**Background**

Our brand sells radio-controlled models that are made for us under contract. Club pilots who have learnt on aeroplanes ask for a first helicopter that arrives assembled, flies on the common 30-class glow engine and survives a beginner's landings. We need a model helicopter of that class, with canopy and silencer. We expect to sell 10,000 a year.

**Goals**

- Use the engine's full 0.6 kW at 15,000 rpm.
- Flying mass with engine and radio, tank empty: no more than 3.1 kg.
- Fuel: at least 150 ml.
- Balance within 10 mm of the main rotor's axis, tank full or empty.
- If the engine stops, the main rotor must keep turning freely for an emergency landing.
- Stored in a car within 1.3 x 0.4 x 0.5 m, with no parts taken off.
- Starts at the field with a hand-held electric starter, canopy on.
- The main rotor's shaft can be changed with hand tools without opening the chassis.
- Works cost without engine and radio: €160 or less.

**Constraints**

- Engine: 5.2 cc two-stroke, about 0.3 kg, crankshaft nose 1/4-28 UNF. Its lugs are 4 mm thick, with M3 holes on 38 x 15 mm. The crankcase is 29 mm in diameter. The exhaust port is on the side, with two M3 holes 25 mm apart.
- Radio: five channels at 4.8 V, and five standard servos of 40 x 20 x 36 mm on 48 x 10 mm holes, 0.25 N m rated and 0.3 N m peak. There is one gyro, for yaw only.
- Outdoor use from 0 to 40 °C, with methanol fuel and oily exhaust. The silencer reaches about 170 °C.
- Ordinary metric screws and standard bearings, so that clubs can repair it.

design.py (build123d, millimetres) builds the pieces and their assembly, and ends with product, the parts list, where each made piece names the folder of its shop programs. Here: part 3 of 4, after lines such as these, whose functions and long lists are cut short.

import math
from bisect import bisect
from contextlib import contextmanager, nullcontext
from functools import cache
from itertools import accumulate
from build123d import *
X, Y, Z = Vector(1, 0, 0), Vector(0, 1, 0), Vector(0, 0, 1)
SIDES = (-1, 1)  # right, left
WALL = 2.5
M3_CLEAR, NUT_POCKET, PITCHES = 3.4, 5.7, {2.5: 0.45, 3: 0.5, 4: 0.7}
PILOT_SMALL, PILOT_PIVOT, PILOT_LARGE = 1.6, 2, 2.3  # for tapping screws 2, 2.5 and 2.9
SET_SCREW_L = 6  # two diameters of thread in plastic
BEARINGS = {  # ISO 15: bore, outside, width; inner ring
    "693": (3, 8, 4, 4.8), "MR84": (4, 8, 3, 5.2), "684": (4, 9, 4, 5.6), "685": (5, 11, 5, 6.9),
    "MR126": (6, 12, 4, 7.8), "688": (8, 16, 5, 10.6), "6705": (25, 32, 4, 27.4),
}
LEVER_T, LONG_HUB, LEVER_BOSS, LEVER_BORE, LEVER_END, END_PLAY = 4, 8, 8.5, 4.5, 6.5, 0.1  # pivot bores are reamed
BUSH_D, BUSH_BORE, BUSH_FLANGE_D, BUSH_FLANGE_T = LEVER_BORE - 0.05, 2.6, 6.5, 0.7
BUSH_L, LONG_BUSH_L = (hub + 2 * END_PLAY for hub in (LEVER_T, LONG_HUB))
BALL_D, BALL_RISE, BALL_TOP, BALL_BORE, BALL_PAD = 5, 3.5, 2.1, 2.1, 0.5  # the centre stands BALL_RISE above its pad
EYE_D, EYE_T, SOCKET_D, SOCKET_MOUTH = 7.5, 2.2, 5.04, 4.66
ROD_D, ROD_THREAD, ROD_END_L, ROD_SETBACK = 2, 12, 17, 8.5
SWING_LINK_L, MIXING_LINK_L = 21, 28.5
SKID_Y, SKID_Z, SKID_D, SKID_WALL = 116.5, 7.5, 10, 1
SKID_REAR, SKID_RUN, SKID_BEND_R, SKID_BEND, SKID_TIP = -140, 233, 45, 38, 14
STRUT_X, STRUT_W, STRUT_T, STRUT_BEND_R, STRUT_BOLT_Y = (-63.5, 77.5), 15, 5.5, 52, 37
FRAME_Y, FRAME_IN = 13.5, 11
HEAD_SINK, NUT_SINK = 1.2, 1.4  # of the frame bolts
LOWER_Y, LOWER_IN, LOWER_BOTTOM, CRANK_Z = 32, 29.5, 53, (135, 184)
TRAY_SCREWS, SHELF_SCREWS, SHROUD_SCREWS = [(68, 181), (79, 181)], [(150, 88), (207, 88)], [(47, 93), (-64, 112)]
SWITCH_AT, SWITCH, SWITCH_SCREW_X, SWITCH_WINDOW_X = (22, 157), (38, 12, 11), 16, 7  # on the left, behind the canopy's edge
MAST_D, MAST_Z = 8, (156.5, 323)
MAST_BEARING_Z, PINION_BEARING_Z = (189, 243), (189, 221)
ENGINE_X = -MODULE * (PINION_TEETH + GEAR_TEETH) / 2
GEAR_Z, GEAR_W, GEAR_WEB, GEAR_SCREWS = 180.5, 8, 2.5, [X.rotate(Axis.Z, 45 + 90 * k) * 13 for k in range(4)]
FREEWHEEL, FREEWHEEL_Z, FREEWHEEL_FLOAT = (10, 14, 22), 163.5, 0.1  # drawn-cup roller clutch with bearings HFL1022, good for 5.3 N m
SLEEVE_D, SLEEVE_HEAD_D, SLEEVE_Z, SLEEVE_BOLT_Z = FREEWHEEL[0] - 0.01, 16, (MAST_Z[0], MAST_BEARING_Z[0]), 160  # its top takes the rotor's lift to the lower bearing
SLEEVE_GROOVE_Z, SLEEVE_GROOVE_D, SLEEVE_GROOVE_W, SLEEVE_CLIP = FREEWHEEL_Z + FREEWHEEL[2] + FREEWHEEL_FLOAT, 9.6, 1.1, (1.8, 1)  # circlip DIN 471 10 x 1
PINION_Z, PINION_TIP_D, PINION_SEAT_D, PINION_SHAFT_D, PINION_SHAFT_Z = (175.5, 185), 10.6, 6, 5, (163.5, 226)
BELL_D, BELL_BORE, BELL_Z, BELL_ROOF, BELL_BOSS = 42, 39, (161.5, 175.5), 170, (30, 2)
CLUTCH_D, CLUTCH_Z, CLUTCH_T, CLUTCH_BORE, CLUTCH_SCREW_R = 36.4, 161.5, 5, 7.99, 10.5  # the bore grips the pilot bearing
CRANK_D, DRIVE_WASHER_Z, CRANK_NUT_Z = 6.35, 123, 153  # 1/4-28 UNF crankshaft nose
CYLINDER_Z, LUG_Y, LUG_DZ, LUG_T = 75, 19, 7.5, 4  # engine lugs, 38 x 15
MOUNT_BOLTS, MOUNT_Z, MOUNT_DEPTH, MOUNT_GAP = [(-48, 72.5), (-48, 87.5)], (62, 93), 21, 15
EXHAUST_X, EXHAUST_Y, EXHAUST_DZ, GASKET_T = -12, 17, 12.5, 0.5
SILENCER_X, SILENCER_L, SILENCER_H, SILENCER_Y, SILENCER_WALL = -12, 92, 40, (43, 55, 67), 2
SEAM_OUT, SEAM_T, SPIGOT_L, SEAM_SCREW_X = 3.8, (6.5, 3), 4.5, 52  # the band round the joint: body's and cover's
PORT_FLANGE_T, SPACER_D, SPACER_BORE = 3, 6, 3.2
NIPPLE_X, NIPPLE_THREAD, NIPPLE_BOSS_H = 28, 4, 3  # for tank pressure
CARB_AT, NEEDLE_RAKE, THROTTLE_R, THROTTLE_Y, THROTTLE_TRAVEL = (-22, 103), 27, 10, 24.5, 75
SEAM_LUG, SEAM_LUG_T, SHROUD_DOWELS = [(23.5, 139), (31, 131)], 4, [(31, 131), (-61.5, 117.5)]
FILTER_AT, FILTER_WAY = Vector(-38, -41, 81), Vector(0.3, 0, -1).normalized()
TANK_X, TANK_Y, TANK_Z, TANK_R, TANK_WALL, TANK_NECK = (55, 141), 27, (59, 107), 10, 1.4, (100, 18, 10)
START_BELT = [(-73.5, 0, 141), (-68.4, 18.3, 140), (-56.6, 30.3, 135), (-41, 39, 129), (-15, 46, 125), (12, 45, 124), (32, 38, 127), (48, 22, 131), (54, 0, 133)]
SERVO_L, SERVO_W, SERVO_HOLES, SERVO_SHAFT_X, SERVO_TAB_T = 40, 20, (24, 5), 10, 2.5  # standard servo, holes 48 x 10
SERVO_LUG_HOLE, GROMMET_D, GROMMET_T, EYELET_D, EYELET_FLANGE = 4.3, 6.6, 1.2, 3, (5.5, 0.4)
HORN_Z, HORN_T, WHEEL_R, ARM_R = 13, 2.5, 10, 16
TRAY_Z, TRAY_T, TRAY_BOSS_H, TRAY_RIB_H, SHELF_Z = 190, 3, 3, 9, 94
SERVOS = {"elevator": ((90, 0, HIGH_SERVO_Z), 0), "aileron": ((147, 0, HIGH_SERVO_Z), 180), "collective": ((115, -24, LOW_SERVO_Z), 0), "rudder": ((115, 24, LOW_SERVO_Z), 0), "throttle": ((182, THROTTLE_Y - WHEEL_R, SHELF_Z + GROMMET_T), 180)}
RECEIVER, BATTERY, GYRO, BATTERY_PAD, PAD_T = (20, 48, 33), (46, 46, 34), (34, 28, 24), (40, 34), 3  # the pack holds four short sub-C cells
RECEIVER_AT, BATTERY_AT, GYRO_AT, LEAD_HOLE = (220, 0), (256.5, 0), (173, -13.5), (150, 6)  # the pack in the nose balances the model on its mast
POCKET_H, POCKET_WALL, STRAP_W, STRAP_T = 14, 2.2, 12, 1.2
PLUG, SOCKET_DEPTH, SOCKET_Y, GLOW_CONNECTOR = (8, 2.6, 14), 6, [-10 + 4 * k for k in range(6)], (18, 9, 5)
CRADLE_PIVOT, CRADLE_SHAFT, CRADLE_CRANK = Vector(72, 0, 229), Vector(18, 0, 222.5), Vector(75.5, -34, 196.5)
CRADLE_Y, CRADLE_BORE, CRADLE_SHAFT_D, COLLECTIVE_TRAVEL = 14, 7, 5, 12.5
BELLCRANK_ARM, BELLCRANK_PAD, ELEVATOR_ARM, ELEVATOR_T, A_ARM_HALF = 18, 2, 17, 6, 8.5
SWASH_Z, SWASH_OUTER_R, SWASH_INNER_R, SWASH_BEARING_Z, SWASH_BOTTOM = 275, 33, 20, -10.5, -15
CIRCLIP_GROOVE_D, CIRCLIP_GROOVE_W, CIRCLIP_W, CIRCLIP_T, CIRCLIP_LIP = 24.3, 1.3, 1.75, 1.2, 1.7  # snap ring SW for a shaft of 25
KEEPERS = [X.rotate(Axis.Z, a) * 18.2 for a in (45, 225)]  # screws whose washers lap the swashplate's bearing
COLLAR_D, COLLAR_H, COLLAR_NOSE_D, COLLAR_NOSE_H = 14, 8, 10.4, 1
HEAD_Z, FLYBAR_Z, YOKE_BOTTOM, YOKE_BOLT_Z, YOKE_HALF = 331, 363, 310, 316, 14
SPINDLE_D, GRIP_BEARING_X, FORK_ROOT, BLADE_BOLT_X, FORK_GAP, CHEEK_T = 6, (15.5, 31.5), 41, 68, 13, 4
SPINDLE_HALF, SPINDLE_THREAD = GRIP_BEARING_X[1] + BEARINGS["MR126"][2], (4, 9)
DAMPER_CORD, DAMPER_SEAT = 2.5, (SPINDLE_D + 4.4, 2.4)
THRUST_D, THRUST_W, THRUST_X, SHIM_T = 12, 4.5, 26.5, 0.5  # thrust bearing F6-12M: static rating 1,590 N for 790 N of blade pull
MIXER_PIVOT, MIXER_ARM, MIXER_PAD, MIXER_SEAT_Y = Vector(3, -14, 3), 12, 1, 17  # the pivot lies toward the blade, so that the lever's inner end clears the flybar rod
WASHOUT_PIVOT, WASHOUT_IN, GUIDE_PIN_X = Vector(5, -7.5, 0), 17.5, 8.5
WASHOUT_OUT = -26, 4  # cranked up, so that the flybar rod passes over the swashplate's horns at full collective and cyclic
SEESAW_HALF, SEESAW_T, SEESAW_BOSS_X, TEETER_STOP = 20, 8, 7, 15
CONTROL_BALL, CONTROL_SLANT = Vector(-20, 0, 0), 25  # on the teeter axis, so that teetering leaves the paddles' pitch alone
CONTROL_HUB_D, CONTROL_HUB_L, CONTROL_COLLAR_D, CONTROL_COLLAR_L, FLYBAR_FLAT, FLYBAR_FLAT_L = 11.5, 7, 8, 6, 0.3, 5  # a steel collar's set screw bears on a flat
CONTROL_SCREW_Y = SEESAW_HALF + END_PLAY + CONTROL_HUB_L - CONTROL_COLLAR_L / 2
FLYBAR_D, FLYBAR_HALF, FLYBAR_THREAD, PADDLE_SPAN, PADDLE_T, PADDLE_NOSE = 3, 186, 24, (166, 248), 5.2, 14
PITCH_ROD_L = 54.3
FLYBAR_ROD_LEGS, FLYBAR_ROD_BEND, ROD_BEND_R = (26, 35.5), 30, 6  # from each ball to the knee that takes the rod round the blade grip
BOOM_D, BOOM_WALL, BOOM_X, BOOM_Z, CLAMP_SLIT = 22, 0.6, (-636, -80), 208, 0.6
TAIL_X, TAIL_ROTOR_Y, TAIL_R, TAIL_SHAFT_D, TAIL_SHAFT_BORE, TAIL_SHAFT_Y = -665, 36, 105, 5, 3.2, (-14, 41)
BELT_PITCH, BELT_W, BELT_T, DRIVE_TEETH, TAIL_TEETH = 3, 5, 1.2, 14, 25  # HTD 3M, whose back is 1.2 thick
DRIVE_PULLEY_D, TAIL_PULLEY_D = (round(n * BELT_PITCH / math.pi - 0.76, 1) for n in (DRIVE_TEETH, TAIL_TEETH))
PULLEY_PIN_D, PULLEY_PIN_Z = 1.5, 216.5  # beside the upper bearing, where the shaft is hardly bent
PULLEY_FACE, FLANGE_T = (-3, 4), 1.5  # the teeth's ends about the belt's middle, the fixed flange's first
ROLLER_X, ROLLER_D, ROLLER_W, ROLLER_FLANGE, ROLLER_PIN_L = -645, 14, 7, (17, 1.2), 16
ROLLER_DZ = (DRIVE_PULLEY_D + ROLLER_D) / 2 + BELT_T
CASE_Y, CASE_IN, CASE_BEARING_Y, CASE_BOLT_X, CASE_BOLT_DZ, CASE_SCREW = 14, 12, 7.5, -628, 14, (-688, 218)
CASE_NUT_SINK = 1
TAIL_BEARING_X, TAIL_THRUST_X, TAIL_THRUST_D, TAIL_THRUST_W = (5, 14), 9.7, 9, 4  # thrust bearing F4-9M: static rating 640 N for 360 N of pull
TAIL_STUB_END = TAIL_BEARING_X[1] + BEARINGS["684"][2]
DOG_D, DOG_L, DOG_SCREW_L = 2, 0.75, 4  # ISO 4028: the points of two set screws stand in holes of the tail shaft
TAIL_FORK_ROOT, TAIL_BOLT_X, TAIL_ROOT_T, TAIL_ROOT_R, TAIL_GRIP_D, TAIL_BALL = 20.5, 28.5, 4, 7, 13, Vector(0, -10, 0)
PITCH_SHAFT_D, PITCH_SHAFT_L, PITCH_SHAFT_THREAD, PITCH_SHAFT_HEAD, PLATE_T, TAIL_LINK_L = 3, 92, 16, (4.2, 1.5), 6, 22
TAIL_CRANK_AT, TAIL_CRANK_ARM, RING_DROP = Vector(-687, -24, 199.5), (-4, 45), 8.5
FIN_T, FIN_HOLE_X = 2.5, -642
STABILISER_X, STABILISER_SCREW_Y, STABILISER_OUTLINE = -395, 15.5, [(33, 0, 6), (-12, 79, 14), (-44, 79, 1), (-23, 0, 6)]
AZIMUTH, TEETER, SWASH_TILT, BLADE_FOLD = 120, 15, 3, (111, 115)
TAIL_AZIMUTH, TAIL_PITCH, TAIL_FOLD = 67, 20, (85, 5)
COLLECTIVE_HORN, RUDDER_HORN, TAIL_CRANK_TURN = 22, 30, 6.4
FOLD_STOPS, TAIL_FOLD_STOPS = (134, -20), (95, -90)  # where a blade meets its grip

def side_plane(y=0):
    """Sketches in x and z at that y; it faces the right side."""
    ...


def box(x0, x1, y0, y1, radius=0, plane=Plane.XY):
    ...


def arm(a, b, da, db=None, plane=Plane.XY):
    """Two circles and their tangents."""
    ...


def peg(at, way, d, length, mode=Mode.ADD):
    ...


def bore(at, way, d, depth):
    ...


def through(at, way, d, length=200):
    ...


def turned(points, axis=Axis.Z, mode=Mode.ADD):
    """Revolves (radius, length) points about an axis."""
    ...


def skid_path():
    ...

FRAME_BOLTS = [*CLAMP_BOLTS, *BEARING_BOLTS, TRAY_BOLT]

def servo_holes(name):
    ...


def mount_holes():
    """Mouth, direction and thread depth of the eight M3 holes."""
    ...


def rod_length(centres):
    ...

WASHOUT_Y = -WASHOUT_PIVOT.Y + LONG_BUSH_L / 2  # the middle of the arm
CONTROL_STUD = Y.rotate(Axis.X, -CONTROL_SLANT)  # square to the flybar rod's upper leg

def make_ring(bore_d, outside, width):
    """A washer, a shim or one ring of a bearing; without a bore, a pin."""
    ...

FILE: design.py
def make_exhaust_gasket():
    with BuildPart() as gasket:
        extrude(box(-8, 8, -16.5, 16.5, 3), GASKET_T)
        extrude(box(-4, 4, -9, 9, 2), GASKET_T, mode=Mode.SUBTRACT)
        for side in SIDES:
            through((0, side * EXHAUST_DZ, 0), Z, 3.2)
    return gasket.part


def barb(start):
    """The outline of a spigot for 5 mm fuel tube."""
    return [(1.4, start), (1.4, start + 4), (1.8, start + 4), (1.3, start + 7)]


def make_pressure_nipple():
    with BuildPart() as nipple:
        with BuildSketch():
            RegularPolygon(3, 6, major_radius=False)
        extrude(amount=2.5)
        turned([(0, -4.5), (NIPPLE_THREAD / 2, -4.5), (NIPPLE_THREAD / 2, 2.5), *barb(2.5), (0, 9.5)])
        through((0, 0, 0), Z, 1.6)
    return nipple.part


def make_fuel_filter():
    half = [(3, 2), *barb(2), (0.9, 9)]
    with BuildPart() as body:
        turned(half + [(r, -z) for r, z in half[::-1]])
    return body.part


def make_grommet():
    """As its eyelet lets the screw squeeze it."""
    r, waist, inside = GROMMET_D / 2, SERVO_LUG_HOLE / 2, EYELET_D / 2
    with BuildPart() as grommet:
        turned([(inside, -GROMMET_T), (r, -GROMMET_T), (r, 0), (waist, 0), (waist, SERVO_TAB_T), (r, SERVO_TAB_T), (r, SERVO_TAB_T + GROMMET_T), (inside, SERVO_TAB_T + GROMMET_T)])
    return grommet.part


def make_eyelet():
    with BuildPart() as eyelet:
        peg((0, 0, 0), Z, *EYELET_FLANGE)
        peg((0, 0, 0), -Z, EYELET_D, SERVO_TAB_T + 2 * GROMMET_T)
        through((0, 0, 0), Z, 2.2)
    return eyelet.part


def make_battery_strap():  # its overlap isn't drawn
    half, top = BATTERY[1] / 2, PAD_T + BATTERY[2]
    with BuildPart() as strap:
        extrude(box(-half - STRAP_T, half + STRAP_T, -TRAY_T - STRAP_T, top + STRAP_T, STRAP_T, Plane.YZ), STRAP_W / 2, both=True)
        extrude(box(-half, half, -TRAY_T, top, plane=Plane.YZ), STRAP_W / 2, both=True, mode=Mode.SUBTRACT)
    return strap.part


def make_circlip(groove_d, width, thickness):  # without its lugs
    with BuildPart() as clip:
        add(make_ring(groove_d, groove_d + 2 * width, thickness))
        extrude(box(0, groove_d, -1, 1), thickness, mode=Mode.SUBTRACT)
    return clip.part


def make_damper():
    with BuildPart() as ring:
        Torus((SPINDLE_D + DAMPER_CORD) / 2, DAMPER_CORD / 2)
    return ring.part


def make_swash_ball():  # spherical plain bearing GE 8, ISO 12240
    with BuildPart() as ball:
        Sphere(6.5)
        Box(20, 20, 8, mode=Mode.INTERSECT)
        through((0, 0, 0), Z, MAST_D)
    return ball.part


def make_swash_ball_seat():
    with BuildPart() as seat:
        Cylinder(8, 5)
        Sphere(6.53, mode=Mode.SUBTRACT)
    return seat.part


def make_ball():
    with BuildPart() as ball:
        Sphere(BALL_D / 2)
        Box(10, 10, 2 * BALL_TOP, mode=Mode.INTERSECT)
        peg((0, 0, 0), -Z, 3, BALL_RISE)
        through((0, 0, 0), Z, BALL_BORE)
    return ball.part


def make_rod_end():
    with BuildPart() as end:
        extrude(arm((0, 0), (6, 0), EYE_D, 4), EYE_T / 2, both=True)
        turned([(0, 4.5), (1.1, 4.5), (2.2, 7.5), (2.2, ROD_END_L), (0, ROD_END_L)], Axis.X)
        Sphere(SOCKET_D / 2, mode=Mode.SUBTRACT)
        bore((ROD_END_L, 0, 0), -X, ROD_D, 10.5)
    return end.part


def make_servo():
    with BuildPart() as servo:
        extrude(box(-SERVO_L / 2, SERVO_L / 2, -SERVO_W / 2, SERVO_W / 2, 1.5, Plane.XY.offset(-27)), 36)
        extrude(box(-27, 27, -9, 9, 1), SERVO_TAB_T)
        peg((SERVO_SHAFT_X, 0, 9), Z, 13, 1.2)
        bore((SERVO_SHAFT_X, 0, 2), Z, 6.08, 10)
        for i in SIDES:
            for j in SIDES:
                x, y = i * SERVO_HOLES[0], j * SERVO_HOLES[1]
                through((x, y, 0), Z, SERVO_LUG_HOLE)
                extrude(box(x, x + i * 5, y - 1.85, y + 1.85), SERVO_TAB_T, mode=Mode.SUBTRACT)
    return servo.part


def make_servo_output():
    with BuildPart() as output:
        peg((0, 0, 2.05), Z, 6, HORN_Z + 1 - 2.05)
        bore((0, 0, HORN_Z + 1), -Z, PILOT_SMALL, 6.5)
    return output.part


def servo_horn(sketch, radius):
    with BuildPart() as horn:
        extrude(sketch, HORN_T)
        peg((0, 0, 0), -Z, 9, 2.4)
        bore((0, 0, 1), -Z, 6, 4)
        through((0, 0, 0), Z, 2.4)
        for side in SIDES:
            through((side * radius, 0, 0), Z, BALL_BORE)
    return horn.part


def make_servo_wheel():
    with BuildSketch() as disc:
        Circle(WHEEL_R + 2.5)
    return servo_horn(disc.sketch, WHEEL_R)


def make_servo_arm():
    return servo_horn(arm((-ARM_R, 0), (ARM_R, 0), 7), ARM_R)


def make_unit(size, radius=2):
    """The case of a radio unit, or a pad."""
    with BuildPart() as case:
        extrude(box(-size[0] / 2, size[0] / 2, -size[1] / 2, size[1] / 2, radius), size[2])
    return case.part


def make_receiver():
    with BuildPart() as case:
        add(make_unit(RECEIVER))
        for y in SOCKET_Y:
            extrude(box(-PLUG[0] / 2, PLUG[0] / 2, y - PLUG[1] / 2, y + PLUG[1] / 2, 0.5, Plane.XY.offset(RECEIVER[2])), -SOCKET_DEPTH, mode=Mode.SUBTRACT)
    return case.part


def make_switch():
    """Its face has the slide and the charging socket, its front end the socket for the pack's plug."""
    (length, width, depth), (long, thin, _) = SWITCH, PLUG
    with BuildPart() as switch:
        extrude(box(-length / 2, length / 2, -width / 2, width / 2, 1), -depth)
        extrude(box(-SWITCH_WINDOW_X - 4, -SWITCH_WINDOW_X, -2, 2), 7)
        extrude(box(SWITCH_WINDOW_X - 5.2, SWITCH_WINDOW_X + 5.2, -2.5, 2.5, 1), WALL)
        extrude(box(SWITCH_WINDOW_X - long / 2, SWITCH_WINDOW_X + long / 2, -thin / 2, thin / 2, 0.5, Plane.XY.offset(WALL)), -SOCKET_DEPTH, mode=Mode.SUBTRACT)
        extrude(box(-long / 2, long / 2, 2.8 - depth - thin / 2, 2.8 - depth + thin / 2, 0.5, Plane.YZ.offset(length / 2)), -SOCKET_DEPTH, mode=Mode.SUBTRACT)
        for side in SIDES:
            bore((side * SWITCH_SCREW_X, 0, 0), -Z, PILOT_SMALL, 5)
    return switch.part


def make_engine():
    """Two-stroke glow engine, 5.2 cc, with its carburettor; the crankshaft's axis is Z."""
    carb, port = Vector(CARB_AT[0] - ENGINE_X, 0, CARB_AT[1]), EXHAUST_X - ENGINE_X
    with BuildPart() as engine:
        turned([(0, 59), (14.5, 59), (14.5, 89), (11, 94), (9.5, 112), (10.5, 113), (10.5, 119), (0, 119)])
        extrude(box(0, LUG_T, -23.5, 23.5, plane=Plane.XY.offset(CYLINDER_Z - 12)), 24)
        fins = [p for x in range(39, 55, 3) for p in ((12.5, x), (17, x), (17, x + 1.4), (12.5, x + 1.4))]
        turned([(0, 5), (13.5, 5), (13.5, 37), (12.5, 37), *fins, (12.5, 57), (18.5, 57), (18.5, 69), (5, 69), (5, 66), (3.2, 66), (3.2, 69.5), (1.2, 69.5), (1.2, 77), (0, 77)], Axis((0, 0, CYLINDER_Z), X))
        with BuildSketch(Plane.YZ.offset(69.5)):  # the glow plug, which an 8 mm spanner reaches between head and tank from the open underside
            with Locations((0, CYLINDER_Z)):
                RegularPolygon(4, 6, major_radius=False)
        extrude(amount=3.5)
        for dy in (-14, -10, 10, 14):  # fins of the head
            extrude(box(61, 70, dy - 1, dy + 1, plane=Plane.XY.offset(CYLINDER_Z - 20)), 40, mode=Mode.SUBTRACT)
        extrude(box(port - 8, port + 8, CYLINDER_Z - 16.5, CYLINDER_Z + 16.5, 3, side_plane(EXHAUST_Y)), 9)
        extrude(box(port - 4, port + 4, CYLINDER_Z - 9, CYLINDER_Z + 9, 2, side_plane(EXHAUST_Y)), 4, mode=Mode.SUBTRACT)
        peg(carb - X * carb.X, X, 11, carb.X + 14)
        peg(carb - Y * 10, Y, 14, 21)
        needle = -Y.rotate(Axis.X, -NEEDLE_RAKE)  # the needle valve stands out over the frame's edge
        peg(carb - Y * 9, needle, 4, 15)
        peg(carb - Y * 9 + needle * 15, needle, 7, 5)
        peg(carb - Y * 14 + Z * 2, -Z, 3, 10)  # fuel nipple
        bore(carb + X * 14, -X, 7.5, 7)
        bore(carb + Y * 11, -Y, 9.06, 16)
        bore((0, 0, 119), -Z, 10.08, 45)
        for side in SIDES:
            bore((port, EXHAUST_Y, CYLINDER_Z + side * EXHAUST_DZ), -Y, 3, 7)
            for dz in (-LUG_DZ, LUG_DZ):
                bore((0, side * LUG_Y, CYLINDER_Z + dz), X, M3_CLEAR, LUG_T)
    return engine.part


def make_crankshaft():
    with BuildPart() as crank:
        turned([(0, 74.05), (5, 74.05), (5, 119.3), (10, 119.3), (10, DRIVE_WASHER_Z), (CRANK_D / 2, DRIVE_WASHER_Z), (CRANK_D / 2, CRANK_NUT_Z + 7), (0, CRANK_NUT_Z + 7)])
    return crank.part


def make_throttle_barrel():
    face = THROTTLE_Y - BALL_RISE
    with BuildPart() as barrel:
        peg((0, 0, -4.95), Z, 9, 16.3)
        peg((0, 0, 11), Z, 5, face - 11)
        extrude(arm((0, 0), (THROTTLE_R, 0), 8, 5.5, Plane.XY.offset(face)), -4)
        through((THROTTLE_R, 0, face), Z, PILOT_SMALL, 10)
    return barrel.part

def make_tank_stopper():
    """Its screw draws two plates together, which swell the rubber against the neck."""
    with BuildPart() as stopper:
        peg((0, 0, 0), -Z, TANK_NECK[1] - 2 * TANK_WALL + 0.2, 8)
        peg((0, 0, 0), Z, TANK_NECK[1] + 1, 2.5)
        peg((0, 0, 2.5), Z, 4, 1.6)
        for side in SIDES:
            peg((0, side * 4, -12), Z, 3.2, 22)
            through((0, side * 4, 0), Z, 2.2)
    return stopper.part


def make_tail_belt():  # its teeth aren't drawn
    """It lies level round the drive pulley, makes a quarter turn in the boom, and passes between the rollers."""
    near, far = DRIVE_PULLEY_D / 2, TAIL_PULLEY_D / 2
    twist_from, twist_to, dx = -100, BOOM_X[0] + 4, ROLLER_X - TAIL_X
    spread = math.degrees(math.asin((far + BELT_T + ROLLER_D / 2) / math.hypot(dx, ROLLER_DZ)) - math.atan2(ROLLER_DZ, dx))
    with BuildPart() as belt:
        with BuildSketch(Plane.XY.offset(BOOM_Z)):
            add(arm((twist_from - 20, 0), (ENGINE_X, 0), 2 * (near + BELT_T)))
            add(arm((twist_from - 20, 0), (ENGINE_X, 0), 2 * near), mode=Mode.SUBTRACT)
            add(box(twist_from - 40, twist_from, -20, 20), mode=Mode.SUBTRACT)
        extrude(amount=BELT_W / 2, both=True)
        for side in SIDES:
            strand = box(side * near, side * (near + BELT_T), BOOM_Z - BELT_W / 2, BOOM_Z + BELT_W / 2, plane=Plane.YZ.offset(twist_from)).face()
            add(Solid.make_loft([strand.rotate(Axis((0, 0, BOOM_Z), X), 90 * k / 8).translate(X * (twist_to - twist_from) * k / 8).outer_wire() for k in range(9)]))
        with BuildSketch(side_plane()):
            with BuildLine():
                normal = Y.rotate(Axis.Z, -spread)
                for t in (0, BELT_T):
                    flip = lambda p: Vector(p.X, 2 * BOOM_Z - p.Y)
                    roller, pulley, r = Vector(ROLLER_X, BOOM_Z + ROLLER_DZ), Vector(TAIL_X, BOOM_Z), ROLLER_D / 2 + BELT_T - t
                    start, a, b, c, d = Vector(twist_to, BOOM_Z + near + t), roller - Y * r, roller - Y.rotate(Axis.Z, -spread / 2) * r, roller - normal * r, pulley + normal * (far + t)
                    for f in (lambda p: p, flip):
                        Line(f(start), f(a))
                        ThreePointArc(f(a), f(b), f(c))
                        Line(f(c), f(d))
                    ThreePointArc(d, pulley - X * (far + t), flip(d))
                for side in SIDES:
                    Line((twist_to, BOOM_Z + side * near), (twist_to, BOOM_Z + side * (near + BELT_T)))
            make_face()
        extrude(amount=BELT_W / 2, both=True)
    return belt.part


def make_starting_belt():
    """It hangs slack round the shroud until a starter pulls it into the flywheel's groove."""
    points = [Vector(p) for p in START_BELT] + [Vector(x, -y, z) for x, y, z in START_BELT[-2:0:-1]]
    path = Edge.make_spline(points, periodic=True)
    stations = [(path @ (k / 32), Z.cross(path % (k / 32)).normalized()) for k in range(32)]
    corners = ((-1.5, -2.5), (1.5, -3.5), (1.5, 3.5), (-1.5, 2.5))
    rails = [Edge.make_spline([p + out * u + Z * v for p, out in stations], periodic=True, parameters=list(range(33))) for u, v in corners]
    with BuildPart() as belt:
        add(Solid(Shell([Face.make_surface_from_curves(a, b) for a, b in zip(rails, rails[1:] + rails[:1])])).fix())
    return belt.part



def aim(at, z, x=None):
    """A place whose Z points that way; X is made square to it."""
    return Location(Plane(Vector(at), z_dir=z, x_dir=(x - z * x.dot(z) / z.dot(z)) if x else None))


def spot(place, *at):
    return (place * Pos(*at)).position if at else place.position


def way_of(place, way=Z):
    return spot(place, way) - place.position


def link_place(a, b, eye):
    """A link from a to b whose eye looks as nearly as it can that way."""
    along = (b - a).normalized()
    return aim(a, eye - along * eye.dot(along), along)


def settle(errors, guess):
    """The lever angles at which every link has its length."""
    values = list(guess)
    for _ in range(60):
        for k in range(len(values)):
            miss = errors(*values)[k]
            slopes = [(errors(*(v + 1e-4 * (i == j) for j, v in enumerate(values)))[k] - miss) / 1e-4 for i in range(len(values))]
            values = [v - miss * s / sum(s * s for s in slopes) for v, s in zip(values, slopes)]
        if max(map(abs, errors(*values))) < 1e-5:
            break
    return values


BLADES = (0, 1)
FLYBAR_ROD_SPAN = X * FLYBAR_ROD_LEGS[0] + X.rotate(Axis.Z, FLYBAR_ROD_BEND) * FLYBAR_ROD_LEGS[1]
OUTWARD = Rot(90, 0, 0)  # lays a lever's Z along -Y
ON_LEVER, ON_MIXER, ON_BELLCRANK = (LEVER_T / 2 + pad + BALL_RISE for pad in (BALL_PAD, MIXER_PAD, BELLCRANK_PAD))
ROTOR = [Rot(0, 0, AZIMUTH + 180 * k) for k in BLADES]
OUTER_RING = Pos(0, 0, SWASH_Z) * Rot(0, -SWASH_TILT, 0)
INNER_RING = [aim(spot(OUTER_RING), way_of(OUTER_RING), way_of(r, Y).cross(way_of(OUTER_RING))) for r in ROTOR]
SEESAW = [Pos(0, 0, FLYBAR_Z) * ROTOR[0] * Rot(TEETER, 0, 0) * Rot(0, 0, 180 * k) for k in BLADES]


def mixer_pose(k, pitch, turn):
    grip = Pos(0, 0, HEAD_Z) * ROTOR[k] * Rot(-pitch, 0, 0)
    lever = grip * Pos(MIXER_PIVOT - Y * BUSH_L / 2) * Rot(0, turn, 0) * OUTWARD
    rod = spot(lever, -MIXER_ARM, 0, ON_MIXER) - spot(INNER_RING[k], 0, -SWASH_INNER_R, 0)
    link = spot(lever, MIXER_ARM, 0, ON_MIXER) - spot(SEESAW[k], MIXER_ARM, -MIXER_SEAT_Y - BALL_RISE, 0)
    return grip, lever, (rod.length - PITCH_ROD_L, link.length - MIXING_LINK_L)


def washout_pose(height, paddle, *turns):
    bars = [SEESAW[0] * Rot(0, paddle, 0) * Rot(0, 0, 180 * k) for k in BLADES]
    arms = [Pos(0, 0, height) * ROTOR[k] * Pos(WASHOUT_PIVOT.X, -WASHOUT_Y, 0) * Rot(0, turns[k], 0) * OUTWARD for k in BLADES]
    links = [(spot(arms[k], WASHOUT_IN, 0, -WASHOUT_Y) - spot(INNER_RING[k], SWASH_INNER_R, 0, 0)).length - SWING_LINK_L for k in BLADES]
    rods = [(spot(arms[k], *WASHOUT_OUT, ON_LEVER) - spot(bars[k], CONTROL_BALL)).length - FLYBAR_ROD_SPAN.length for k in BLADES]
    return bars, arms, links + rods


MIXER_ANGLES = [settle(lambda *v: mixer_pose(k, *v)[2], (0, 0)) for k in BLADES]
GRIP, MIXER = zip(*(mixer_pose(k, *MIXER_ANGLES[k])[:2] for k in BLADES))
WASHOUT_Z, *WASHOUT_ANGLES = settle(lambda *v: washout_pose(*v)[2], (SWASH_Z + SWING_LINK_L, 0, 0, 0))
FLYBAR, WASHOUT, _ = washout_pose(WASHOUT_Z, *WASHOUT_ANGLES)
TAIL_ROTOR = [aim((TAIL_X, TAIL_ROTOR_Y, BOOM_Z), Y, X.rotate(Axis.Y, -TAIL_AZIMUTH)) * Rot(0, 0, 180 * k) for k in BLADES]
TAIL_GRIP = [r * Rot(-TAIL_PITCH, 0, 0) for r in TAIL_ROTOR]
PLATE_HEIGHT, = settle(lambda h: [(spot(TAIL_GRIP[0], TAIL_BALL) - spot(TAIL_ROTOR[0], TAIL_BALL + Z * h)).length - TAIL_LINK_L], (TAIL_LINK_L,))
PITCH_PLATE = TAIL_ROTOR[0] * Pos(0, 0, PLATE_HEIGHT)
TAIL_CRANK = Pos(TAIL_CRANK_AT) * Rot(0, 0, TAIL_CRANK_TURN)
TAIL_CRANK_REACH = (TAIL_X - TAIL_CRANK_AT.X) / math.cos(math.radians(TAIL_CRANK_TURN))
PITCH_RING = aim(spot(TAIL_CRANK, TAIL_CRANK_REACH, 0, RING_DROP), Y, X)
BELLCRANK = {side: aim(CRADLE_SHAFT + Y * side * (CRADLE_Y + LEVER_T + BUSH_L / 2), Y * side, X) for side in SIDES}
SIDE_LINK_L = (spot(BELLCRANK[1], -BELLCRANK_ARM, 0, ON_BELLCRANK) - spot(OUTER_RING, 0, SWASH_OUTER_R, 0)).length
A_ARM_L = (CRADLE_SHAFT + X * ELEVATOR_ARM - Vector(SWASH_OUTER_R, 0, SWASH_Z)).length
FRONT_BALL = spot(OUTER_RING, SWASH_OUTER_R, 0, 0)
ELEVATOR_TURN, = settle(lambda turn: [(CRADLE_SHAFT + X.rotate(Axis.Y, -turn) * ELEVATOR_ARM - FRONT_BALL).length - A_ARM_L], (0,))
ELEVATOR_LEVER = aim(CRADLE_SHAFT, -Y, X) * Rot(0, 0, ELEVATOR_TURN)
ELEVATOR_PIN = spot(ELEVATOR_LEVER, ELEVATOR_ARM, 0, 0)
BARREL = aim((CARB_AT[0], 0, CARB_AT[1]), Y, Z.rotate(Axis.Y, THROTTLE_TRAVEL / 2))
ELEVATOR_HORN = math.degrees(math.asin(ELEVATOR_ARM / WHEEL_R * math.sin(math.radians(ELEVATOR_TURN))))
HORN_TURN = {"elevator": ELEVATOR_HORN - 90, "aileron": 90, "collective": COLLECTIVE_HORN - 90, "rudder": 90 + RUDDER_HORN, "throttle": 90 - THROTTLE_TRAVEL / 2}
SERVO = {name: Pos(at) * Rot(0, 0, turn) for name, (at, turn) in SERVOS.items()}
HORN = {name: Pos(spot(SERVO[name], SERVO_SHAFT_X, 0, HORN_Z)) * Rot(0, 0, turn) for name, turn in HORN_TURN.items()}
GLOW_CONNECTOR_AT = Pos(92, -52, 0) * Rot(0, 0, -32)
NIPPLE_AT = Vector(SILENCER_X + NIPPLE_X, SILENCER_Y[2] + NIPPLE_BOSS_H, CYLINDER_Z)
SIDE_NAME = {-1: "right", 1: "left"}


def on_horn(name, radius=WHEEL_R):
    return f"{name} servo", HORN[name] * Pos(radius, 0, HORN_T + BALL_RISE)


# Each rod: its piece, the way it comes in, and body and ball at each end
RODS = {
    "elevator rod": ("Elevator rod", Vector(0, -1, 0.1), on_horn("elevator"), ("elevator lever", ELEVATOR_LEVER * Pos(0, -ELEVATOR_ARM, ELEVATOR_T / 2 + BALL_RISE))),
    "collective rod": ("Collective rod", Vector(0, -1, 0.1), on_horn("collective"), ("cradle", aim(CRADLE_CRANK, -Y))),
    "throttle rod": ("Throttle rod", [Y * 1.5, Z * 3, X * 20, Z * 24, X * 300], on_horn("throttle"), ("throttle", BARREL * Pos(THROTTLE_R, 0, THROTTLE_Y))),
    "tail pushrod": ("Tail pushrod", None, on_horn("rudder"), ("tail bellcrank", TAIL_CRANK * aim((*TAIL_CRANK_ARM, -ON_LEVER), -Z))),
    **{f"{SIDE_NAME[s]} aileron rod": ("Aileron rod", Vector(0, s, 0.1), on_horn("aileron", s * ARM_R), (f"{SIDE_NAME[s]} bellcrank", BELLCRANK[s] * Pos(0, s * BELLCRANK_ARM, ON_BELLCRANK))) for s in SIDES},
    **{f"pitch rod {k + 1}": ("Pitch rod", way_of(ROTOR[k], -Y), ("swash inner ring", INNER_RING[k] * aim((0, -SWASH_INNER_R, 0), -Y)), (f"mixing lever {k + 1}", MIXER[k] * Pos(-MIXER_ARM, 0, ON_MIXER))) for k in BLADES},
    **{f"flybar rod {k + 1}": ("Flybar rod", [way_of(ROTOR[k], Vector(-1, 0, -0.3)) * 2, way_of(ROTOR[k], Vector(-1, 0, 0.1)) * 60], (f"washout arm {k + 1}", WASHOUT[k] * Pos(*WASHOUT_OUT, ON_LEVER)), ("flybar", FLYBAR[k] * aim(CONTROL_BALL, CONTROL_STUD))) for k in BLADES},
}
ROD_CENTRES = {piece: (a[1].position - b[1].position).length for piece, _, a, b in RODS.values()}


# ---------------------------------------------------------------- places, in the order of assembly

# Screws in metal, plain nuts and set screws go in with thread-locking compound, which no join names
places, bodies, joins, joints, loops, open_steps = {}, {"frame": []}, [], [], [], [[]]
HERE = Location()


def copy_of(piece, body, place):
    places.setdefault(piece, []).append(place)
    bodies.setdefault(body, []).append(name := f"{piece}-{len(places[piece])}")
    return name


def step(names, way=None, travel=60, **more):
    """way: where it comes from, or a list of straight moves from its place outward."""
    moves = {"path": [list(v) for v in way]} if isinstance(way, list) else {"from": list(way.normalized()), "travel": travel} if way else {}
    open_steps[-1].append({"put": names, **moves, **more})


def put(piece, body, place=HERE, way=None, travel=60, join=(), **more):
    step([name := copy_of(piece, body, place)], way, travel, **more)
    joins.extend([name, other, how] for other, how in zip(join[::2], join[1::2]))
    return name


@contextmanager
def group(name, way, travel=100):
    open_steps.append([])
    yield
    steps = open_steps.pop()
    open_steps[-1].append({"group": name, "steps": steps})
    step([f"@{name}"], way, travel)


def fit(piece, body, place, travel=45, **more):
    """A screw, nut, washer or bush, which comes along its own Z."""
    return put(piece, body, place, way_of(place), travel, **more)


def bearing(number, inner_body, outer_body, place, way, travel=60):
    names = [copy_of(f"Inner ring {number}", inner_body, place), copy_of(f"Outer ring {number}", outer_body, place)]
    step(names, way, travel)
    return names


def pivot(body, face, long=False):
    """A flanged bush and its screw, on that face."""
    piece, screw, length = ("Long bush", "Tapping screw 2.5x14", LONG_BUSH_L) if long else ("Pivot bush", "Tapping screw 2.5x10", BUSH_L)
    fit(piece, body, face, 20)
    fit(screw, body, face * Pos(0, 0, length + BUSH_FLANGE_T), 20)


def ball_screw(body, centre, travel=14):
    """It taps its own thread in a lever; on a servo's thin horn it takes a nut."""
    if on_servo := body.endswith("servo"):
        out = centre.position - HORN[body.split()[0]].position
        put("Nut M2", body, centre * Pos(0, 0, -BALL_RISE - HORN_T - 1.6), Vector(out.X, out.Y), 6)
    fit("Screw M2x10" if on_servo else "Tapping screw 2x10", body, centre * Pos(0, 0, BALL_TOP), travel)


def ball(body, centre, link):
    """A ball that is pushed through its link's socket and screwed down."""
    fit("Ball", body, centre, 9, join=(link, "snap"))
    ball_screw(body, centre)


def joint(name, kind, on, at, axis, moves=None, **more):
    joints.append({"name": name, "type": kind, "on": on, "moves": moves or name, "at": list(Vector(at)), "axis": list(axis), **more})


def loop(a, b, at, axis=None, length=10):
    ends = [{"at": list(at + axis * side * length / 2), "axis": list(axis)} for side in SIDES] if axis else [{"at": list(at), "type": "ball"}]
    loops.extend({"between": [a, b], **end} for end in ends)


def snapped_link(piece, name, *ends):
    """A moulded link between two balls; each end is a body and its ball's place."""
    (carrier, top), (lever, foot) = ends
    balls = [fit("Ball", body, centre, 14) for body, centre in ends]
    put(piece, name, link_place(foot.position, top.position, way_of(foot)), way_of(top), 20, join=(balls[0], "snap", balls[1], "snap"))
    for body, centre in ends:
        ball_screw(body, centre)
    down = (foot.position - top.position).normalized()
    joint(name, "ball", carrier, top.position, down)
    joint(lever, "ball", name, foot.position, down)


def rod(name):
    """A pushrod with a ball link screwed onto each end; without a way in, the rod is threaded through its guides first."""
    # The links are screwed on to set the length, not tightened; the undersize bore of each grips the thread
    piece, way, *ends = RODS[name]
    a, b = (centre.position for _, centre in ends)
    along = (b - a).normalized()
    place, toward = link_place(a + along * ((b - a).length - rod_length(ROD_CENTRES[piece])) / 2, b, way_of(ends[0][1])), (b, a)
    if piece == "Flybar rod":  # its knee points outward, like the lower ball
        place = aim(a, way_of(ends[0][1]).cross(along), along) * Rot(0, 0, -math.degrees(math.atan2(FLYBAR_ROD_SPAN.Y, FLYBAR_ROD_SPAN.X)))
        toward = [spot(place, FLYBAR_ROD_LEGS[0], 0, 0)] * 2
    with group(name, way) if way else nullcontext():
        put(piece, name, place, None if way else along, 900)
        for (body, centre), other in zip(ends, toward):
            link = copy_of("Rod end", name, link_place(centre.position, other, way_of(centre)))
            step([link, copy_of("Rod end ball", body, centre)], centre.position - other, 20)
    for body, centre in ends:
        ball_screw(body, centre)
    joint(name, "ball", ends[0][0], a, along)
    loop(name, ends[1][0], b)


def servo(name, way):
    body, place = f"{name} servo", SERVO[name]
    lugs = [Vector(x, y, place.position.Z) for x, y in servo_holes(name)]
    heads = [aim(at + Z * SERVO_TAB_T / 2 + way * (SERVO_TAB_T / 2 + GROMMET_T), way) for at in lugs]
    with group(body, way, 60):
        step([copy_of("Servo", "frame", place), copy_of("Servo output", body, HORN[name] * Pos(0, 0, -HORN_Z))])
        for at, head in zip(lugs, heads):
            put("Grommet", "frame", Pos(at), X * (at - place.position).X, 8)
            fit("Eyelet", "frame", head, 20)
    for head in heads:
        fit("Tapping screw 2x12", "frame", head * Pos(0, 0, EYELET_FLANGE[1]))
    fit("Servo arm" if name == "aileron" else "Servo wheel", body, HORN[name], join=(bodies[body][0], "press"))  # a spline
    fit("Tapping screw 2x6", body, HORN[name] * Pos(0, 0, HORN_T))


def frame_screws(side, points):
    for x, z in points:
        fit("Tapping screw 2.9x9.5", "frame", aim((x, side * LOWER_Y, z), Y * side))


def mount_bolts(side):
    for x, z in MOUNT_BOLTS:
        fit("Washer M3", "frame", aim((x, side * LOWER_Y, z), Y * side))
        fit("Screw M3x10", "frame", aim((x, side * (LOWER_Y + 0.5), z), Y * side))


def bolt(piece, nut, body, head, grip):
    """A bolt whose head bears at head, and its nut beyond the grip."""
    name = fit(piece, body, head)
    fit(nut, body, head * Pos(0, 0, -grip) * Rot(180, 0, 0), 12)
    return name


def lay_out_chassis():
    engine = Pos(ENGINE_X, 0, 0)
    put("Left upper frame", "frame")
    put("Left lower frame", "frame", HERE, -Y)
    switch = aim((SWITCH_AT[0], LOWER_IN, SWITCH_AT[1]), Y, X)
    put("Switch", "frame", switch, -Y)
    for side in SIDES:
        fit("Tapping screw 2x6", "frame", switch * Pos(side * SWITCH_SCREW_X, 0, WALL))
    fit("Receiver plug", "frame", switch * aim((SWITCH[0] / 2 - SOCKET_DEPTH, 0, 2.8 - SWITCH[2]), X, Y), 10, join=("Switch-1", "press"))
    put("Left shroud", "frame", HERE, -Y)
    frame_screws(1, SHROUD_SCREWS)
    with group("drive train", -Y):
        step([copy_of("Engine", "frame", engine), copy_of("Crankshaft", "crankshaft", engine), copy_of("Throttle barrel", "throttle", BARREL)])
        put("Engine mount", "frame", engine, -X)
        for at, _, _ in mount_holes()[:4]:
            fit("Screw M3x10", "frame", engine * aim(Vector(at) + X * LUG_T, X), 14)
        with group("flywheel", Z):
            put("Flywheel", "crankshaft", engine)
            put("Fan", "crankshaft", engine, -Z, join=("Flywheel-1", "press"))
        fit("Pilot nut", "crankshaft", engine * Pos(0, 0, CRANK_NUT_Z))
        fit("Clutch", "crankshaft", engine * Pos(0, 0, CLUTCH_Z))
        for side in SIDES:
            fit("Button screw M3x10", "crankshaft", engine * Pos(side * CLUTCH_SCREW_R, 0, CLUTCH_Z + CLUTCH_T))
        inner, outer = bearing("MR84", "pinion", "crankshaft", engine * Pos(0, 0, PINION_SHAFT_Z[0]), Z)
        joins.extend([[outer, "Clutch-1", "press"], [inner, "Pinion shaft-1", "press"]])  # the shaft is a push fit
        with group("pinion", Z):
            put("Pinion shaft", "pinion", engine)
            put("Clutch bell", "pinion", engine, -Z, join=("Pinion shaft-1", "press"))
            put("Clutch lining", "pinion", engine * Pos(0, 0, BELL_Z[0]), -Z, join=("Clutch bell-1", "glue"))
            bearing("685", "pinion", "frame", engine * Pos(0, 0, PINION_BEARING_Z[0]), Z)
            put("Drive pulley flange", "pinion", engine * aim((0, 0, BOOM_Z - PULLEY_FACE[1]), -Z), Z)
            put("Drive pulley", "pinion", engine, Z)
            fit("Spring pin 1.5x10", "pinion", engine * aim((-5, 0, PULLEY_PIN_Z), X), join=("Pinion shaft-1", "press"))
            upper, _ = bearing("685", "pinion", "frame", engine * Pos(0, 0, PINION_BEARING_Z[1]), Z)
            joins.append([upper, "Pinion shaft-1", "press"])  # a push fit; the balls hold the ring endwise
        with group("mast", X):
            put("Mast", "rotor")
            put("Freewheel sleeve", "rotor", HERE, -Z)
            bolt("Screw M3x22", "Locknut M3", "rotor", aim((0, -SLEEVE_HEAD_D / 2, SLEEVE_BOLT_Z), -Y), SLEEVE_HEAD_D)
            with group("main gear", Z, 180):
                put("Gear hub", "main gear")
                fit("Roller clutch", "main gear", Pos(0, 0, FREEWHEEL_Z), join=("Gear hub-1", "press"))
                fit("Main gear", "main gear", Pos(0, 0, GEAR_Z))
                for at in GEAR_SCREWS:
                    fit("Button screw M3x8", "main gear", Pos(at + Z * (GEAR_Z + GEAR_WEB / 2)))
            fit("Sleeve circlip", "rotor", Pos(0, 0, SLEEVE_GROOVE_Z), 150, join=("Freewheel sleeve-1", "snap"))
            _, (upper, _) = (bearing("688", "rotor", "frame", Pos(0, 0, z), Z, 150) for z in MAST_BEARING_Z)
            joins.append([upper, "Mast-1", "press"])  # a push fit, so that the mast can be changed from above
            collar = Pos(0, 0, MAST_BEARING_Z[1] + 5) * Rot(0, 0, 90)
            put("Mast collar", "rotor", collar, Z, 100)
            fit("Set screw M3x3", "rotor", collar * aim((MAST_D / 2 + 3, 0, COLLAR_H - 3), X))
    mount_bolts(1)
    put("Right shroud", "frame", HERE, -Y)
    fit("Tapping screw 2.5x10", "frame", aim((SEAM_LUG[0][0], -SEAM_LUG_T, SEAM_LUG[0][1]), -Y))
    put("Starting belt", "frame", in_place="wound")  # an endless belt, looped over the engine before the drive train goes in
    with group("tank", -Y):
        put("Tank", "frame")
        fit("Tank stopper", "frame", Pos(TANK_NECK[0], 0, TANK_Z[1] + TANK_NECK[2]), join=("Tank-1", "press"))  # pushed in, then swollen by its screw to a squeeze of 15%
    with group("servo frame", [-Y * 100]):
        put("Servo frame", "frame")
        for name, way in (("collective", -Z), ("rudder", -Z), ("elevator", Z), ("aileron", Z)):
            servo(name, way)
    frame_screws(1, TRAY_SCREWS)
    with group("radio shelf", -Y):
        put("Radio shelf", "frame")
        servo("throttle", Z)
        for piece, at in (("Battery", BATTERY_AT), ("Gyro", GYRO_AT), ("Receiver", RECEIVER_AT)):
            pad = fit(f"{piece} pad", "frame", Pos(*at, SHELF_Z), join=("Radio shelf-1", "glue"))
            fit(piece, "frame", Pos(*at, SHELF_Z + PAD_T), join=(pad, "glue"))
        put("Battery strap", "frame", Pos(*BATTERY_AT, SHELF_Z), in_place="threaded")
        for y in SOCKET_Y:
            fit("Receiver plug", "frame", Pos(*RECEIVER_AT, SHELF_Z) * Pos(0, y, PAD_T + RECEIVER[2] - SOCKET_DEPTH), join=("Receiver-1", "press"))
    frame_screws(1, SHELF_SCREWS)
    rod("throttle rod")
    put("Canopy post", "frame", HERE, -Y)
    with group("left cradle arm", Y):
        put("Left cradle arm", "cradle")
        for piece, at in (("Cradle shaft", CRADLE_SHAFT), ("Cradle tube", CRADLE_PIVOT)):
            put(piece, "cradle", aim(at, Y), -Y, join=("Left cradle arm-1", "press"))
    with group("elevator lever", -Y):
        put("Elevator lever", "elevator lever", ELEVATOR_LEVER)
        up = FRONT_BALL - ELEVATOR_PIN
        put("A-arm", "A-arm", aim(ELEVATOR_PIN, Y.cross(up), up), up)
        fit("Grooved pin 3x16", "elevator lever", aim(ELEVATOR_PIN - Y * 8, Y), join=("Elevator lever-1", "press"))
    rod("elevator rod")


def lay_out_tail_drive():
    axle = TAIL_ROTOR[0] * Pos(0, 0, -TAIL_ROTOR_Y)
    put("Boom", "frame", Pos(BOOM_X[0], 0, BOOM_Z), -Y)
    put("Left tail case", "frame", HERE, Y)
    with group("tail shaft", -Y):
        put("Tail shaft", "tail rotor", axle)
        put("Tail pulley", "tail rotor", axle, -Y, join=("Tail shaft-1", "press"))
        fit("Tail pulley flange", "tail rotor", axle * Pos(0, 0, PULLEY_FACE[1]))
        for y, way in ((CASE_BEARING_Y, Y), (-CASE_BEARING_Y - 5, -Y)):
            bearing("685", "tail rotor", "frame", axle * Pos(0, 0, y), way)
    for side, name in zip(SIDES, ("lower roller", "upper roller")):
        at = aim((ROLLER_X, 0, BOOM_Z + side * ROLLER_DZ), -Y)
        fit("Pin 3x16", "frame", at * Pos(0, 0, -ROLLER_PIN_L / 2))
        with group(name, -Y):
            roller = put("Belt roller", name, at)
            _, outer = bearing("693", "frame", name, at * Pos(0, 0, -BEARINGS["693"][2] / 2), -Y)
            joins.append([outer, roller, "press"])
        joint(name, "hinge", "frame", at.position, Y)
    put("Tail belt", "frame", in_place="threaded")  # endless: drawn through the boom and looped over both pulleys before they are laid in
    put("Right tail case", "frame", HERE, -Y)
    fit("Tapping screw 2.9x25", "frame", aim((CASE_SCREW[0], -CASE_Y, CASE_SCREW[1]), -Y))
    put("Fin", "frame", HERE, -Y)
    for side in SIDES:
        bolt("Screw M3x35", "Locknut M3", "frame", aim((CASE_BOLT_X, -CASE_Y - FIN_T, BOOM_Z + side * CASE_BOLT_DZ), -Y, X), 2 * CASE_Y + FIN_T - CASE_NUT_SINK)


def close_chassis():
    put("Right lower frame", "frame", HERE, -Y)
    mount_bolts(-1)
    frame_screws(-1, SHROUD_SCREWS + TRAY_SCREWS + SHELF_SCREWS)
    put("Right upper frame", "frame", HERE, -Y, join=("Boom-1", "clamp"))  # four bolts draw the two upper frames shut on the boom
    for x, z in FRAME_BOLTS:
        bolt("Screw M3x30", "Locknut M3", "frame", aim((x, HEAD_SINK - FRAME_Y, z), -Y, X), 2 * FRAME_Y - HEAD_SINK - NUT_SINK)
    with group("landing gear", -Z):
        struts = [put("Strut", "frame", Pos(STRUT_X[0], 0, 0))]
        skids = [Pos(SKID_REAR, side * SKID_Y, SKID_Z) for side in SIDES]
        struts.append(put("Strut", "frame", Pos(STRUT_X[1], 0, 0), X))
        tip = skid_path()
        for side, skid in zip(SIDES, skids):
            name = put("Skid", "frame", skid, X, 260)
            for end in (aim((0, 0, 0), -X), aim(tip @ 1, tip % 1)):
                fit("Skid cap", "frame", skid * end, join=(name, "press"))
            for x in STRUT_X:
                fit("Set screw M3x6", "frame", aim((x, side * (SKID_Y - SKID_D / 2 - SET_SCREW_L), SKID_Z), Y * -side))
    for x in STRUT_X:
        for side in SIDES:
            bolt("Screw M3x14", "Locknut M3", "frame", Pos(x, side * STRUT_BOLT_Y, LOWER_BOTTOM + 2.96), STRUT_T + 2.96)
    chamber = Vector(SILENCER_X, SILENCER_Y[1], CYLINDER_Z)
    fit("Exhaust gasket", "frame", aim((EXHAUST_X, EXHAUST_Y, CYLINDER_Z), Y, X))
    with group("silencer", Y):
        put("Silencer body", "frame", aim(chamber, -Y, X))
        for side in SIDES:
            fit("Silencer spacer", "frame", aim((EXHAUST_X, EXHAUST_Y + GASKET_T + PORT_FLANGE_T, CYLINDER_Z + side * EXHAUST_DZ), Y))
        put("Silencer seal", "frame", aim(chamber, -Y, X), Y)
        put("Silencer cover", "frame", aim(chamber, Y, -X), Y)
        for side in SIDES:
            fit("Screw M3x10", "frame", aim(chamber + Vector(side * SEAM_SCREW_X, SEAM_T[1]), Y))
        fit("Pressure nipple", "frame", aim(NIPPLE_AT, Y))
    put("Fuel filter", "frame", aim(FILTER_AT, FILTER_WAY), -Y)
    for side in SIDES:
        fit("Screw M3x55", "frame", aim((EXHAUST_X, SILENCER_Y[2], CYLINDER_Z + side * EXHAUST_DZ), Y), 70)


def lay_out_controls():
    put("Right cradle arm", "cradle", HERE, -Y, join=("Cradle shaft-1", "press", "Cradle tube-1", "press"))
    outside = CRADLE_Y + LEVER_T
    for side in SIDES:
        fit("Washer M3", "cradle", aim(CRADLE_PIVOT + Y * side * outside, Y * side))
    bolt("Screw M3x45", "Locknut M3", "cradle", aim(CRADLE_PIVOT - Y * (outside + 0.5), -Y), 2 * outside + 1)
    with group("swashplate", Z, 90):
        put("Swash outer ring", "swash outer ring", OUTER_RING)
        rings = bearing("6705", "swash inner ring", "swash outer ring", OUTER_RING * Pos(0, 0, SWASH_BEARING_Z), way_of(OUTER_RING))
        for at in KEEPERS:
            face = OUTER_RING * Pos(at + Z * (SWASH_BEARING_Z + BEARINGS["6705"][2]))
            fit("Washer M2.5", "swash outer ring", face)
            fit("Tapping screw 2x6", "swash outer ring", face * Pos(0, 0, 0.5))
        fit("Swash inner ring", "swash inner ring", INNER_RING[0])
        put("Circlip", "swash inner ring", INNER_RING[0] * Pos(0, 0, SWASH_BEARING_Z - CIRCLIP_T), -way_of(OUTER_RING), join=("Swash inner ring-1", "snap"))
        step([copy_of("Swash ball", "swash slider", Pos(0, 0, SWASH_Z)), copy_of("Swash ball seat", "swash inner ring", INNER_RING[0])], way_of(OUTER_RING))
        joins.extend([["Swash ball seat-1", "Swash inner ring-1", "glue"], [rings[0], "Swash inner ring-1", "press"], [rings[1], "Swash outer ring-1", "press"]])
        horns = [OUTER_RING * Rot(0, 0, 90 * k) * aim((SWASH_OUTER_R, 0, 0), X) for k in range(4)]
    ball("swash outer ring", horns[0], "A-arm-1")
    joint("A-arm", "hinge", "elevator lever", ELEVATOR_PIN, Y)
    joint("swash outer ring", "ball", "A-arm", FRONT_BALL, way_of(OUTER_RING, X))
    for side in SIDES:
        crank, link, place = f"{SIDE_NAME[side]} bellcrank", f"{SIDE_NAME[side]} side link", BELLCRANK[side]
        fit("Aileron bellcrank", crank, place)
        fit("Pivot bush", "cradle", place * Pos(0, 0, -BUSH_L / 2))
        fit("Screw M2.5x10", "cradle", place * Pos(0, 0, BUSH_L / 2 + BUSH_FLANGE_T))
        snapped_link("Side link", link, ("swash outer ring", horns[2 - side]), (crank, place * Pos(-BELLCRANK_ARM, 0, ON_BELLCRANK)))
        loop(crank, "cradle", place.position, Y)
        rod(f"{SIDE_NAME[side]} aileron rod")
    rod("collective rod")


def hinged_link(piece, name, hinge, ball_body, centre, carrier):
    """A link on a pivot bush. hinge: the middle of its eye, Z toward the bush's flange."""
    along = centre.position - hinge.position
    swings = piece == "Swing link"
    link = put(piece, name, aim(hinge.position, along.cross(way_of(hinge)) if swings else way_of(hinge), along), way_of(hinge), 20)
    pivot(carrier, hinge * Pos(0, 0, -(LONG_BUSH_L if swings else BUSH_L) / 2), long=swings)
    joint(name, "ball", ball_body, centre.position, -along.normalized())
    loop(name, carrier, hinge.position, way_of(hinge))
    return link


def lay_out_head():
    block, head = Pos(0, 0, WASHOUT_Z), [Pos(0, 0, HEAD_Z) * r for r in ROTOR]
    drivers, links = [INNER_RING[k] * aim((SWASH_INNER_R, 0, 0), X) for k in BLADES], []
    with group("washout", Z):
        put("Washout block", "washout block", block * ROTOR[0])
        for k in BLADES:
            name = f"washout arm {k + 1}"
            with group(name, way_of(WASHOUT[k])):
                put("Washout arm", name, WASHOUT[k])
                links.append(hinged_link("Swing link", f"washout link {k + 1}", WASHOUT[k] * aim((WASHOUT_IN, 0, -WASHOUT_Y), -Z), "swash inner ring", drivers[k], name))
            pivot("washout block", WASHOUT[k] * Pos(0, 0, -LONG_BUSH_L / 2), long=True)
            joint(name, "hinge", "washout block", WASHOUT[k].position, way_of(WASHOUT[k]))
    for centre, link in zip(drivers, links):
        ball("swash inner ring", centre, link)
    with group("rotor head", Z):
        put("Yoke", "rotor", head[0])
        for k in BLADES:
            put("Grooved pin 2x20", "rotor", ROTOR[k] * Pos(GUIDE_PIN_X, 0, YOKE_BOTTOM - 15), -Z, join=("Yoke-1", "press"))
        fit("Spindle", "rotor", head[0] * aim((0, 0, 0), X), 90)
        for k in BLADES:
            name, along, out = f"grip {k + 1}", lambda x, k=k: head[k] * aim((x, 0, 0), X), way_of(head[k], X)
            fit("Damper", "rotor", along(YOKE_HALF - DAMPER_SEAT[1] / 2))
            fit("Damper washer", "rotor", along(YOKE_HALF))
            with group(name, out):
                put("Blade grip", name, GRIP[k])
                bearing("MR126", "rotor", name, along(GRIP_BEARING_X[0]), -out)
                step([copy_of("Thrust housing race", name, along(THRUST_X)), copy_of("Thrust shaft race", "rotor", along(THRUST_X + THRUST_W / 2))], out)
                fit("Shim 6x8", "rotor", along(THRUST_X + THRUST_W), 60)
                bearing("MR126", "rotor", name, along(GRIP_BEARING_X[1]), out)
            fit("Shim 4x8", "rotor", along(SPINDLE_HALF), 60)
            fit("Screw M4x8", "rotor", along(SPINDLE_HALF + SHIM_T), 60)
            fit("Mixing lever", f"mixing lever {k + 1}", MIXER[k])
            pivot(name, MIXER[k] * Pos(0, 0, -BUSH_L / 2))
            joint(f"blade pitch {k + 1}", "hinge", "rotor", head[k].position, -out, name)
        fit("Seesaw", "seesaw", SEESAW[0])
        for k in BLADES:
            pivot("seesaw", SEESAW[k] * aim((SEESAW_BOSS_X, 0, 0), X))
        put("Flybar", "flybar", FLYBAR[0], way_of(FLYBAR[0], Y), 260)
        for k in BLADES:
            out = way_of(FLYBAR[k], -Y)
            with group(f"flybar arm {k + 1}", out, 200):
                lever = put("Flybar arm", "flybar", FLYBAR[k])
                put("Flybar collar", "flybar", FLYBAR[k] * aim((0, -CONTROL_SCREW_Y - CONTROL_COLLAR_L / 2, 0), Y, Z), out, join=(lever, "press"))
            fit("Set screw M3x4", "flybar", FLYBAR[k] * Pos(0, -CONTROL_SCREW_Y, FLYBAR_D / 2 - FLYBAR_FLAT + 4))
            put("Nut M3", "flybar", FLYBAR[k] * aim((0, -PADDLE_SPAN[0], 0), Y), out)  # locks the paddle
            put("Paddle", "flybar", FLYBAR[k] * aim((0, -PADDLE_SPAN[0], 0), Z, -Y), out)
            lever, link = f"mixing lever {k + 1}", f"mixing link {k + 1}"
            top, foot = SEESAW[k] * aim((MIXER_ARM, -MIXER_SEAT_Y - BALL_RISE, 0), -Y), MIXER[k] * Pos(MIXER_ARM, 0, ON_MIXER)
            snapped_link("Mixing link", link, ("seesaw", top), (lever, foot))
            loop(lever, f"grip {k + 1}", MIXER[k].position, way_of(MIXER[k]))
    bolt("Screw M3x22", "Locknut M3", "rotor", ROTOR[0] * aim((0, -8, YOKE_BOLT_Z), -Y), 16)
    for k in BLADES:
        rod(f"pitch rod {k + 1}")
        rod(f"flybar rod {k + 1}")

def lay_out_tail_rotor():
    width = BEARINGS["693"][2]
    with group("tail rotor", Y):
        put("Tail hub", "tail rotor", TAIL_ROTOR[0])
        for k in BLADES:
            name, along, out = f"tail grip {k + 1}", lambda x, k=k: TAIL_ROTOR[k] * aim((x, 0, 0), X), way_of(TAIL_ROTOR[k], X)
            with group(name, out):
                put("Tail grip", name, TAIL_GRIP[k])
                bearing("MR84", "tail rotor", name, along(TAIL_BEARING_X[0]), -out)
                step([copy_of("Tail thrust housing race", name, along(TAIL_THRUST_X)), copy_of("Tail thrust shaft race", "tail rotor", along(TAIL_THRUST_X + TAIL_THRUST_W / 2))], out)
                fit("Shim 4x5.5", "tail rotor", along(TAIL_THRUST_X + TAIL_THRUST_W))
                bearing("684", "tail rotor", name, along(TAIL_BEARING_X[1]), out)
            fit("Small washer M2.5", "tail rotor", along(TAIL_STUB_END))
            fit("Screw M2.5x6", "tail rotor", along(TAIL_STUB_END + SHIM_T))
            joint(f"tail pitch {k + 1}", "hinge", "tail rotor", TAIL_ROTOR[k].position, -out, name)
            name, hinge = f"tail blade {k + 1}", TAIL_GRIP[k] * Pos(TAIL_BOLT_X, 0, 0)
            put("Tail blade", name, hinge * Rot(0, 0, -TAIL_FOLD[k]), way_of(hinge, X))
            bolt("Screw M3x18", "Locknut M3", f"tail grip {k + 1}", hinge * aim((0, 0, -TAIL_GRIP_D / 2), -Z), TAIL_GRIP_D)  # head inward, to clear the pushrod
            joint(f"tail fold {k + 1}", "hinge", f"tail grip {k + 1}", hinge.position, way_of(hinge), name, range=[TAIL_FOLD[k] - s for s in TAIL_FOLD_STOPS], holds_by=[f"Tail blade-{k + 1}", f"Tail grip-{k + 1}"], after={"rudder servo": -40})
    for k in BLADES:
        fit("Dog screw M3x4", "tail rotor", TAIL_ROTOR[k] * aim((0, TAIL_SHAFT_D / 2 + DOG_SCREW_L - DOG_L, 0), Y))
    with group("pitch shaft", -Y, 120):
        shoulder = PITCH_RING * Pos(0, 0, -width / 2)
        put("Pitch shaft", "pitch shaft", shoulder)
        with group("pitch ring", Y, 110):
            inner, outer = bearing("693", "pitch shaft", "pitch ring", shoulder, None)
            put("Pitch ring", "pitch ring", PITCH_RING, Y, join=(outer, "overmould"))
        joins.append([inner, "Pitch shaft-1", "glue"])
    put("Nut M3", "pitch shaft", PITCH_PLATE * Pos(0, 0, -PLATE_T / 2 - 2.4), Y)
    centres = [TAIL_GRIP[k] * aim(TAIL_BALL, -X) for k in BLADES]
    with group("pitch plate", Y):
        put("Pitch plate", "pitch shaft", PITCH_PLATE)
        links = [hinged_link("Tail link", f"tail link {k + 1}", PITCH_PLATE * Rot(0, 0, 180 * k) * aim(TAIL_BALL, -X), f"tail grip {k + 1}", centres[k], "pitch shaft") for k in BLADES]
    fit("Nut M3", "pitch shaft", PITCH_PLATE * Pos(0, 0, PLATE_T / 2))
    for k in BLADES:
        ball(f"tail grip {k + 1}", centres[k], links[k])
    put("Tail bellcrank", "tail bellcrank", TAIL_CRANK, -Z)
    pivot("frame", TAIL_CRANK * aim((0, 0, BUSH_L / 2), -Z))
    top = Pos(STABILISER_X, 0, BOOM_Z + BOOM_D / 2)
    put("Stabiliser clamp", "frame", Pos(STABILISER_X, 0, BOOM_Z), -Z)
    fit("Stabiliser", "frame", top)
    for side in SIDES:
        fit("Tapping screw 2.9x9.5", "frame", top * Pos(0, side * STABILISER_SCREW_Y, FIN_T))
    rod("tail pushrod")
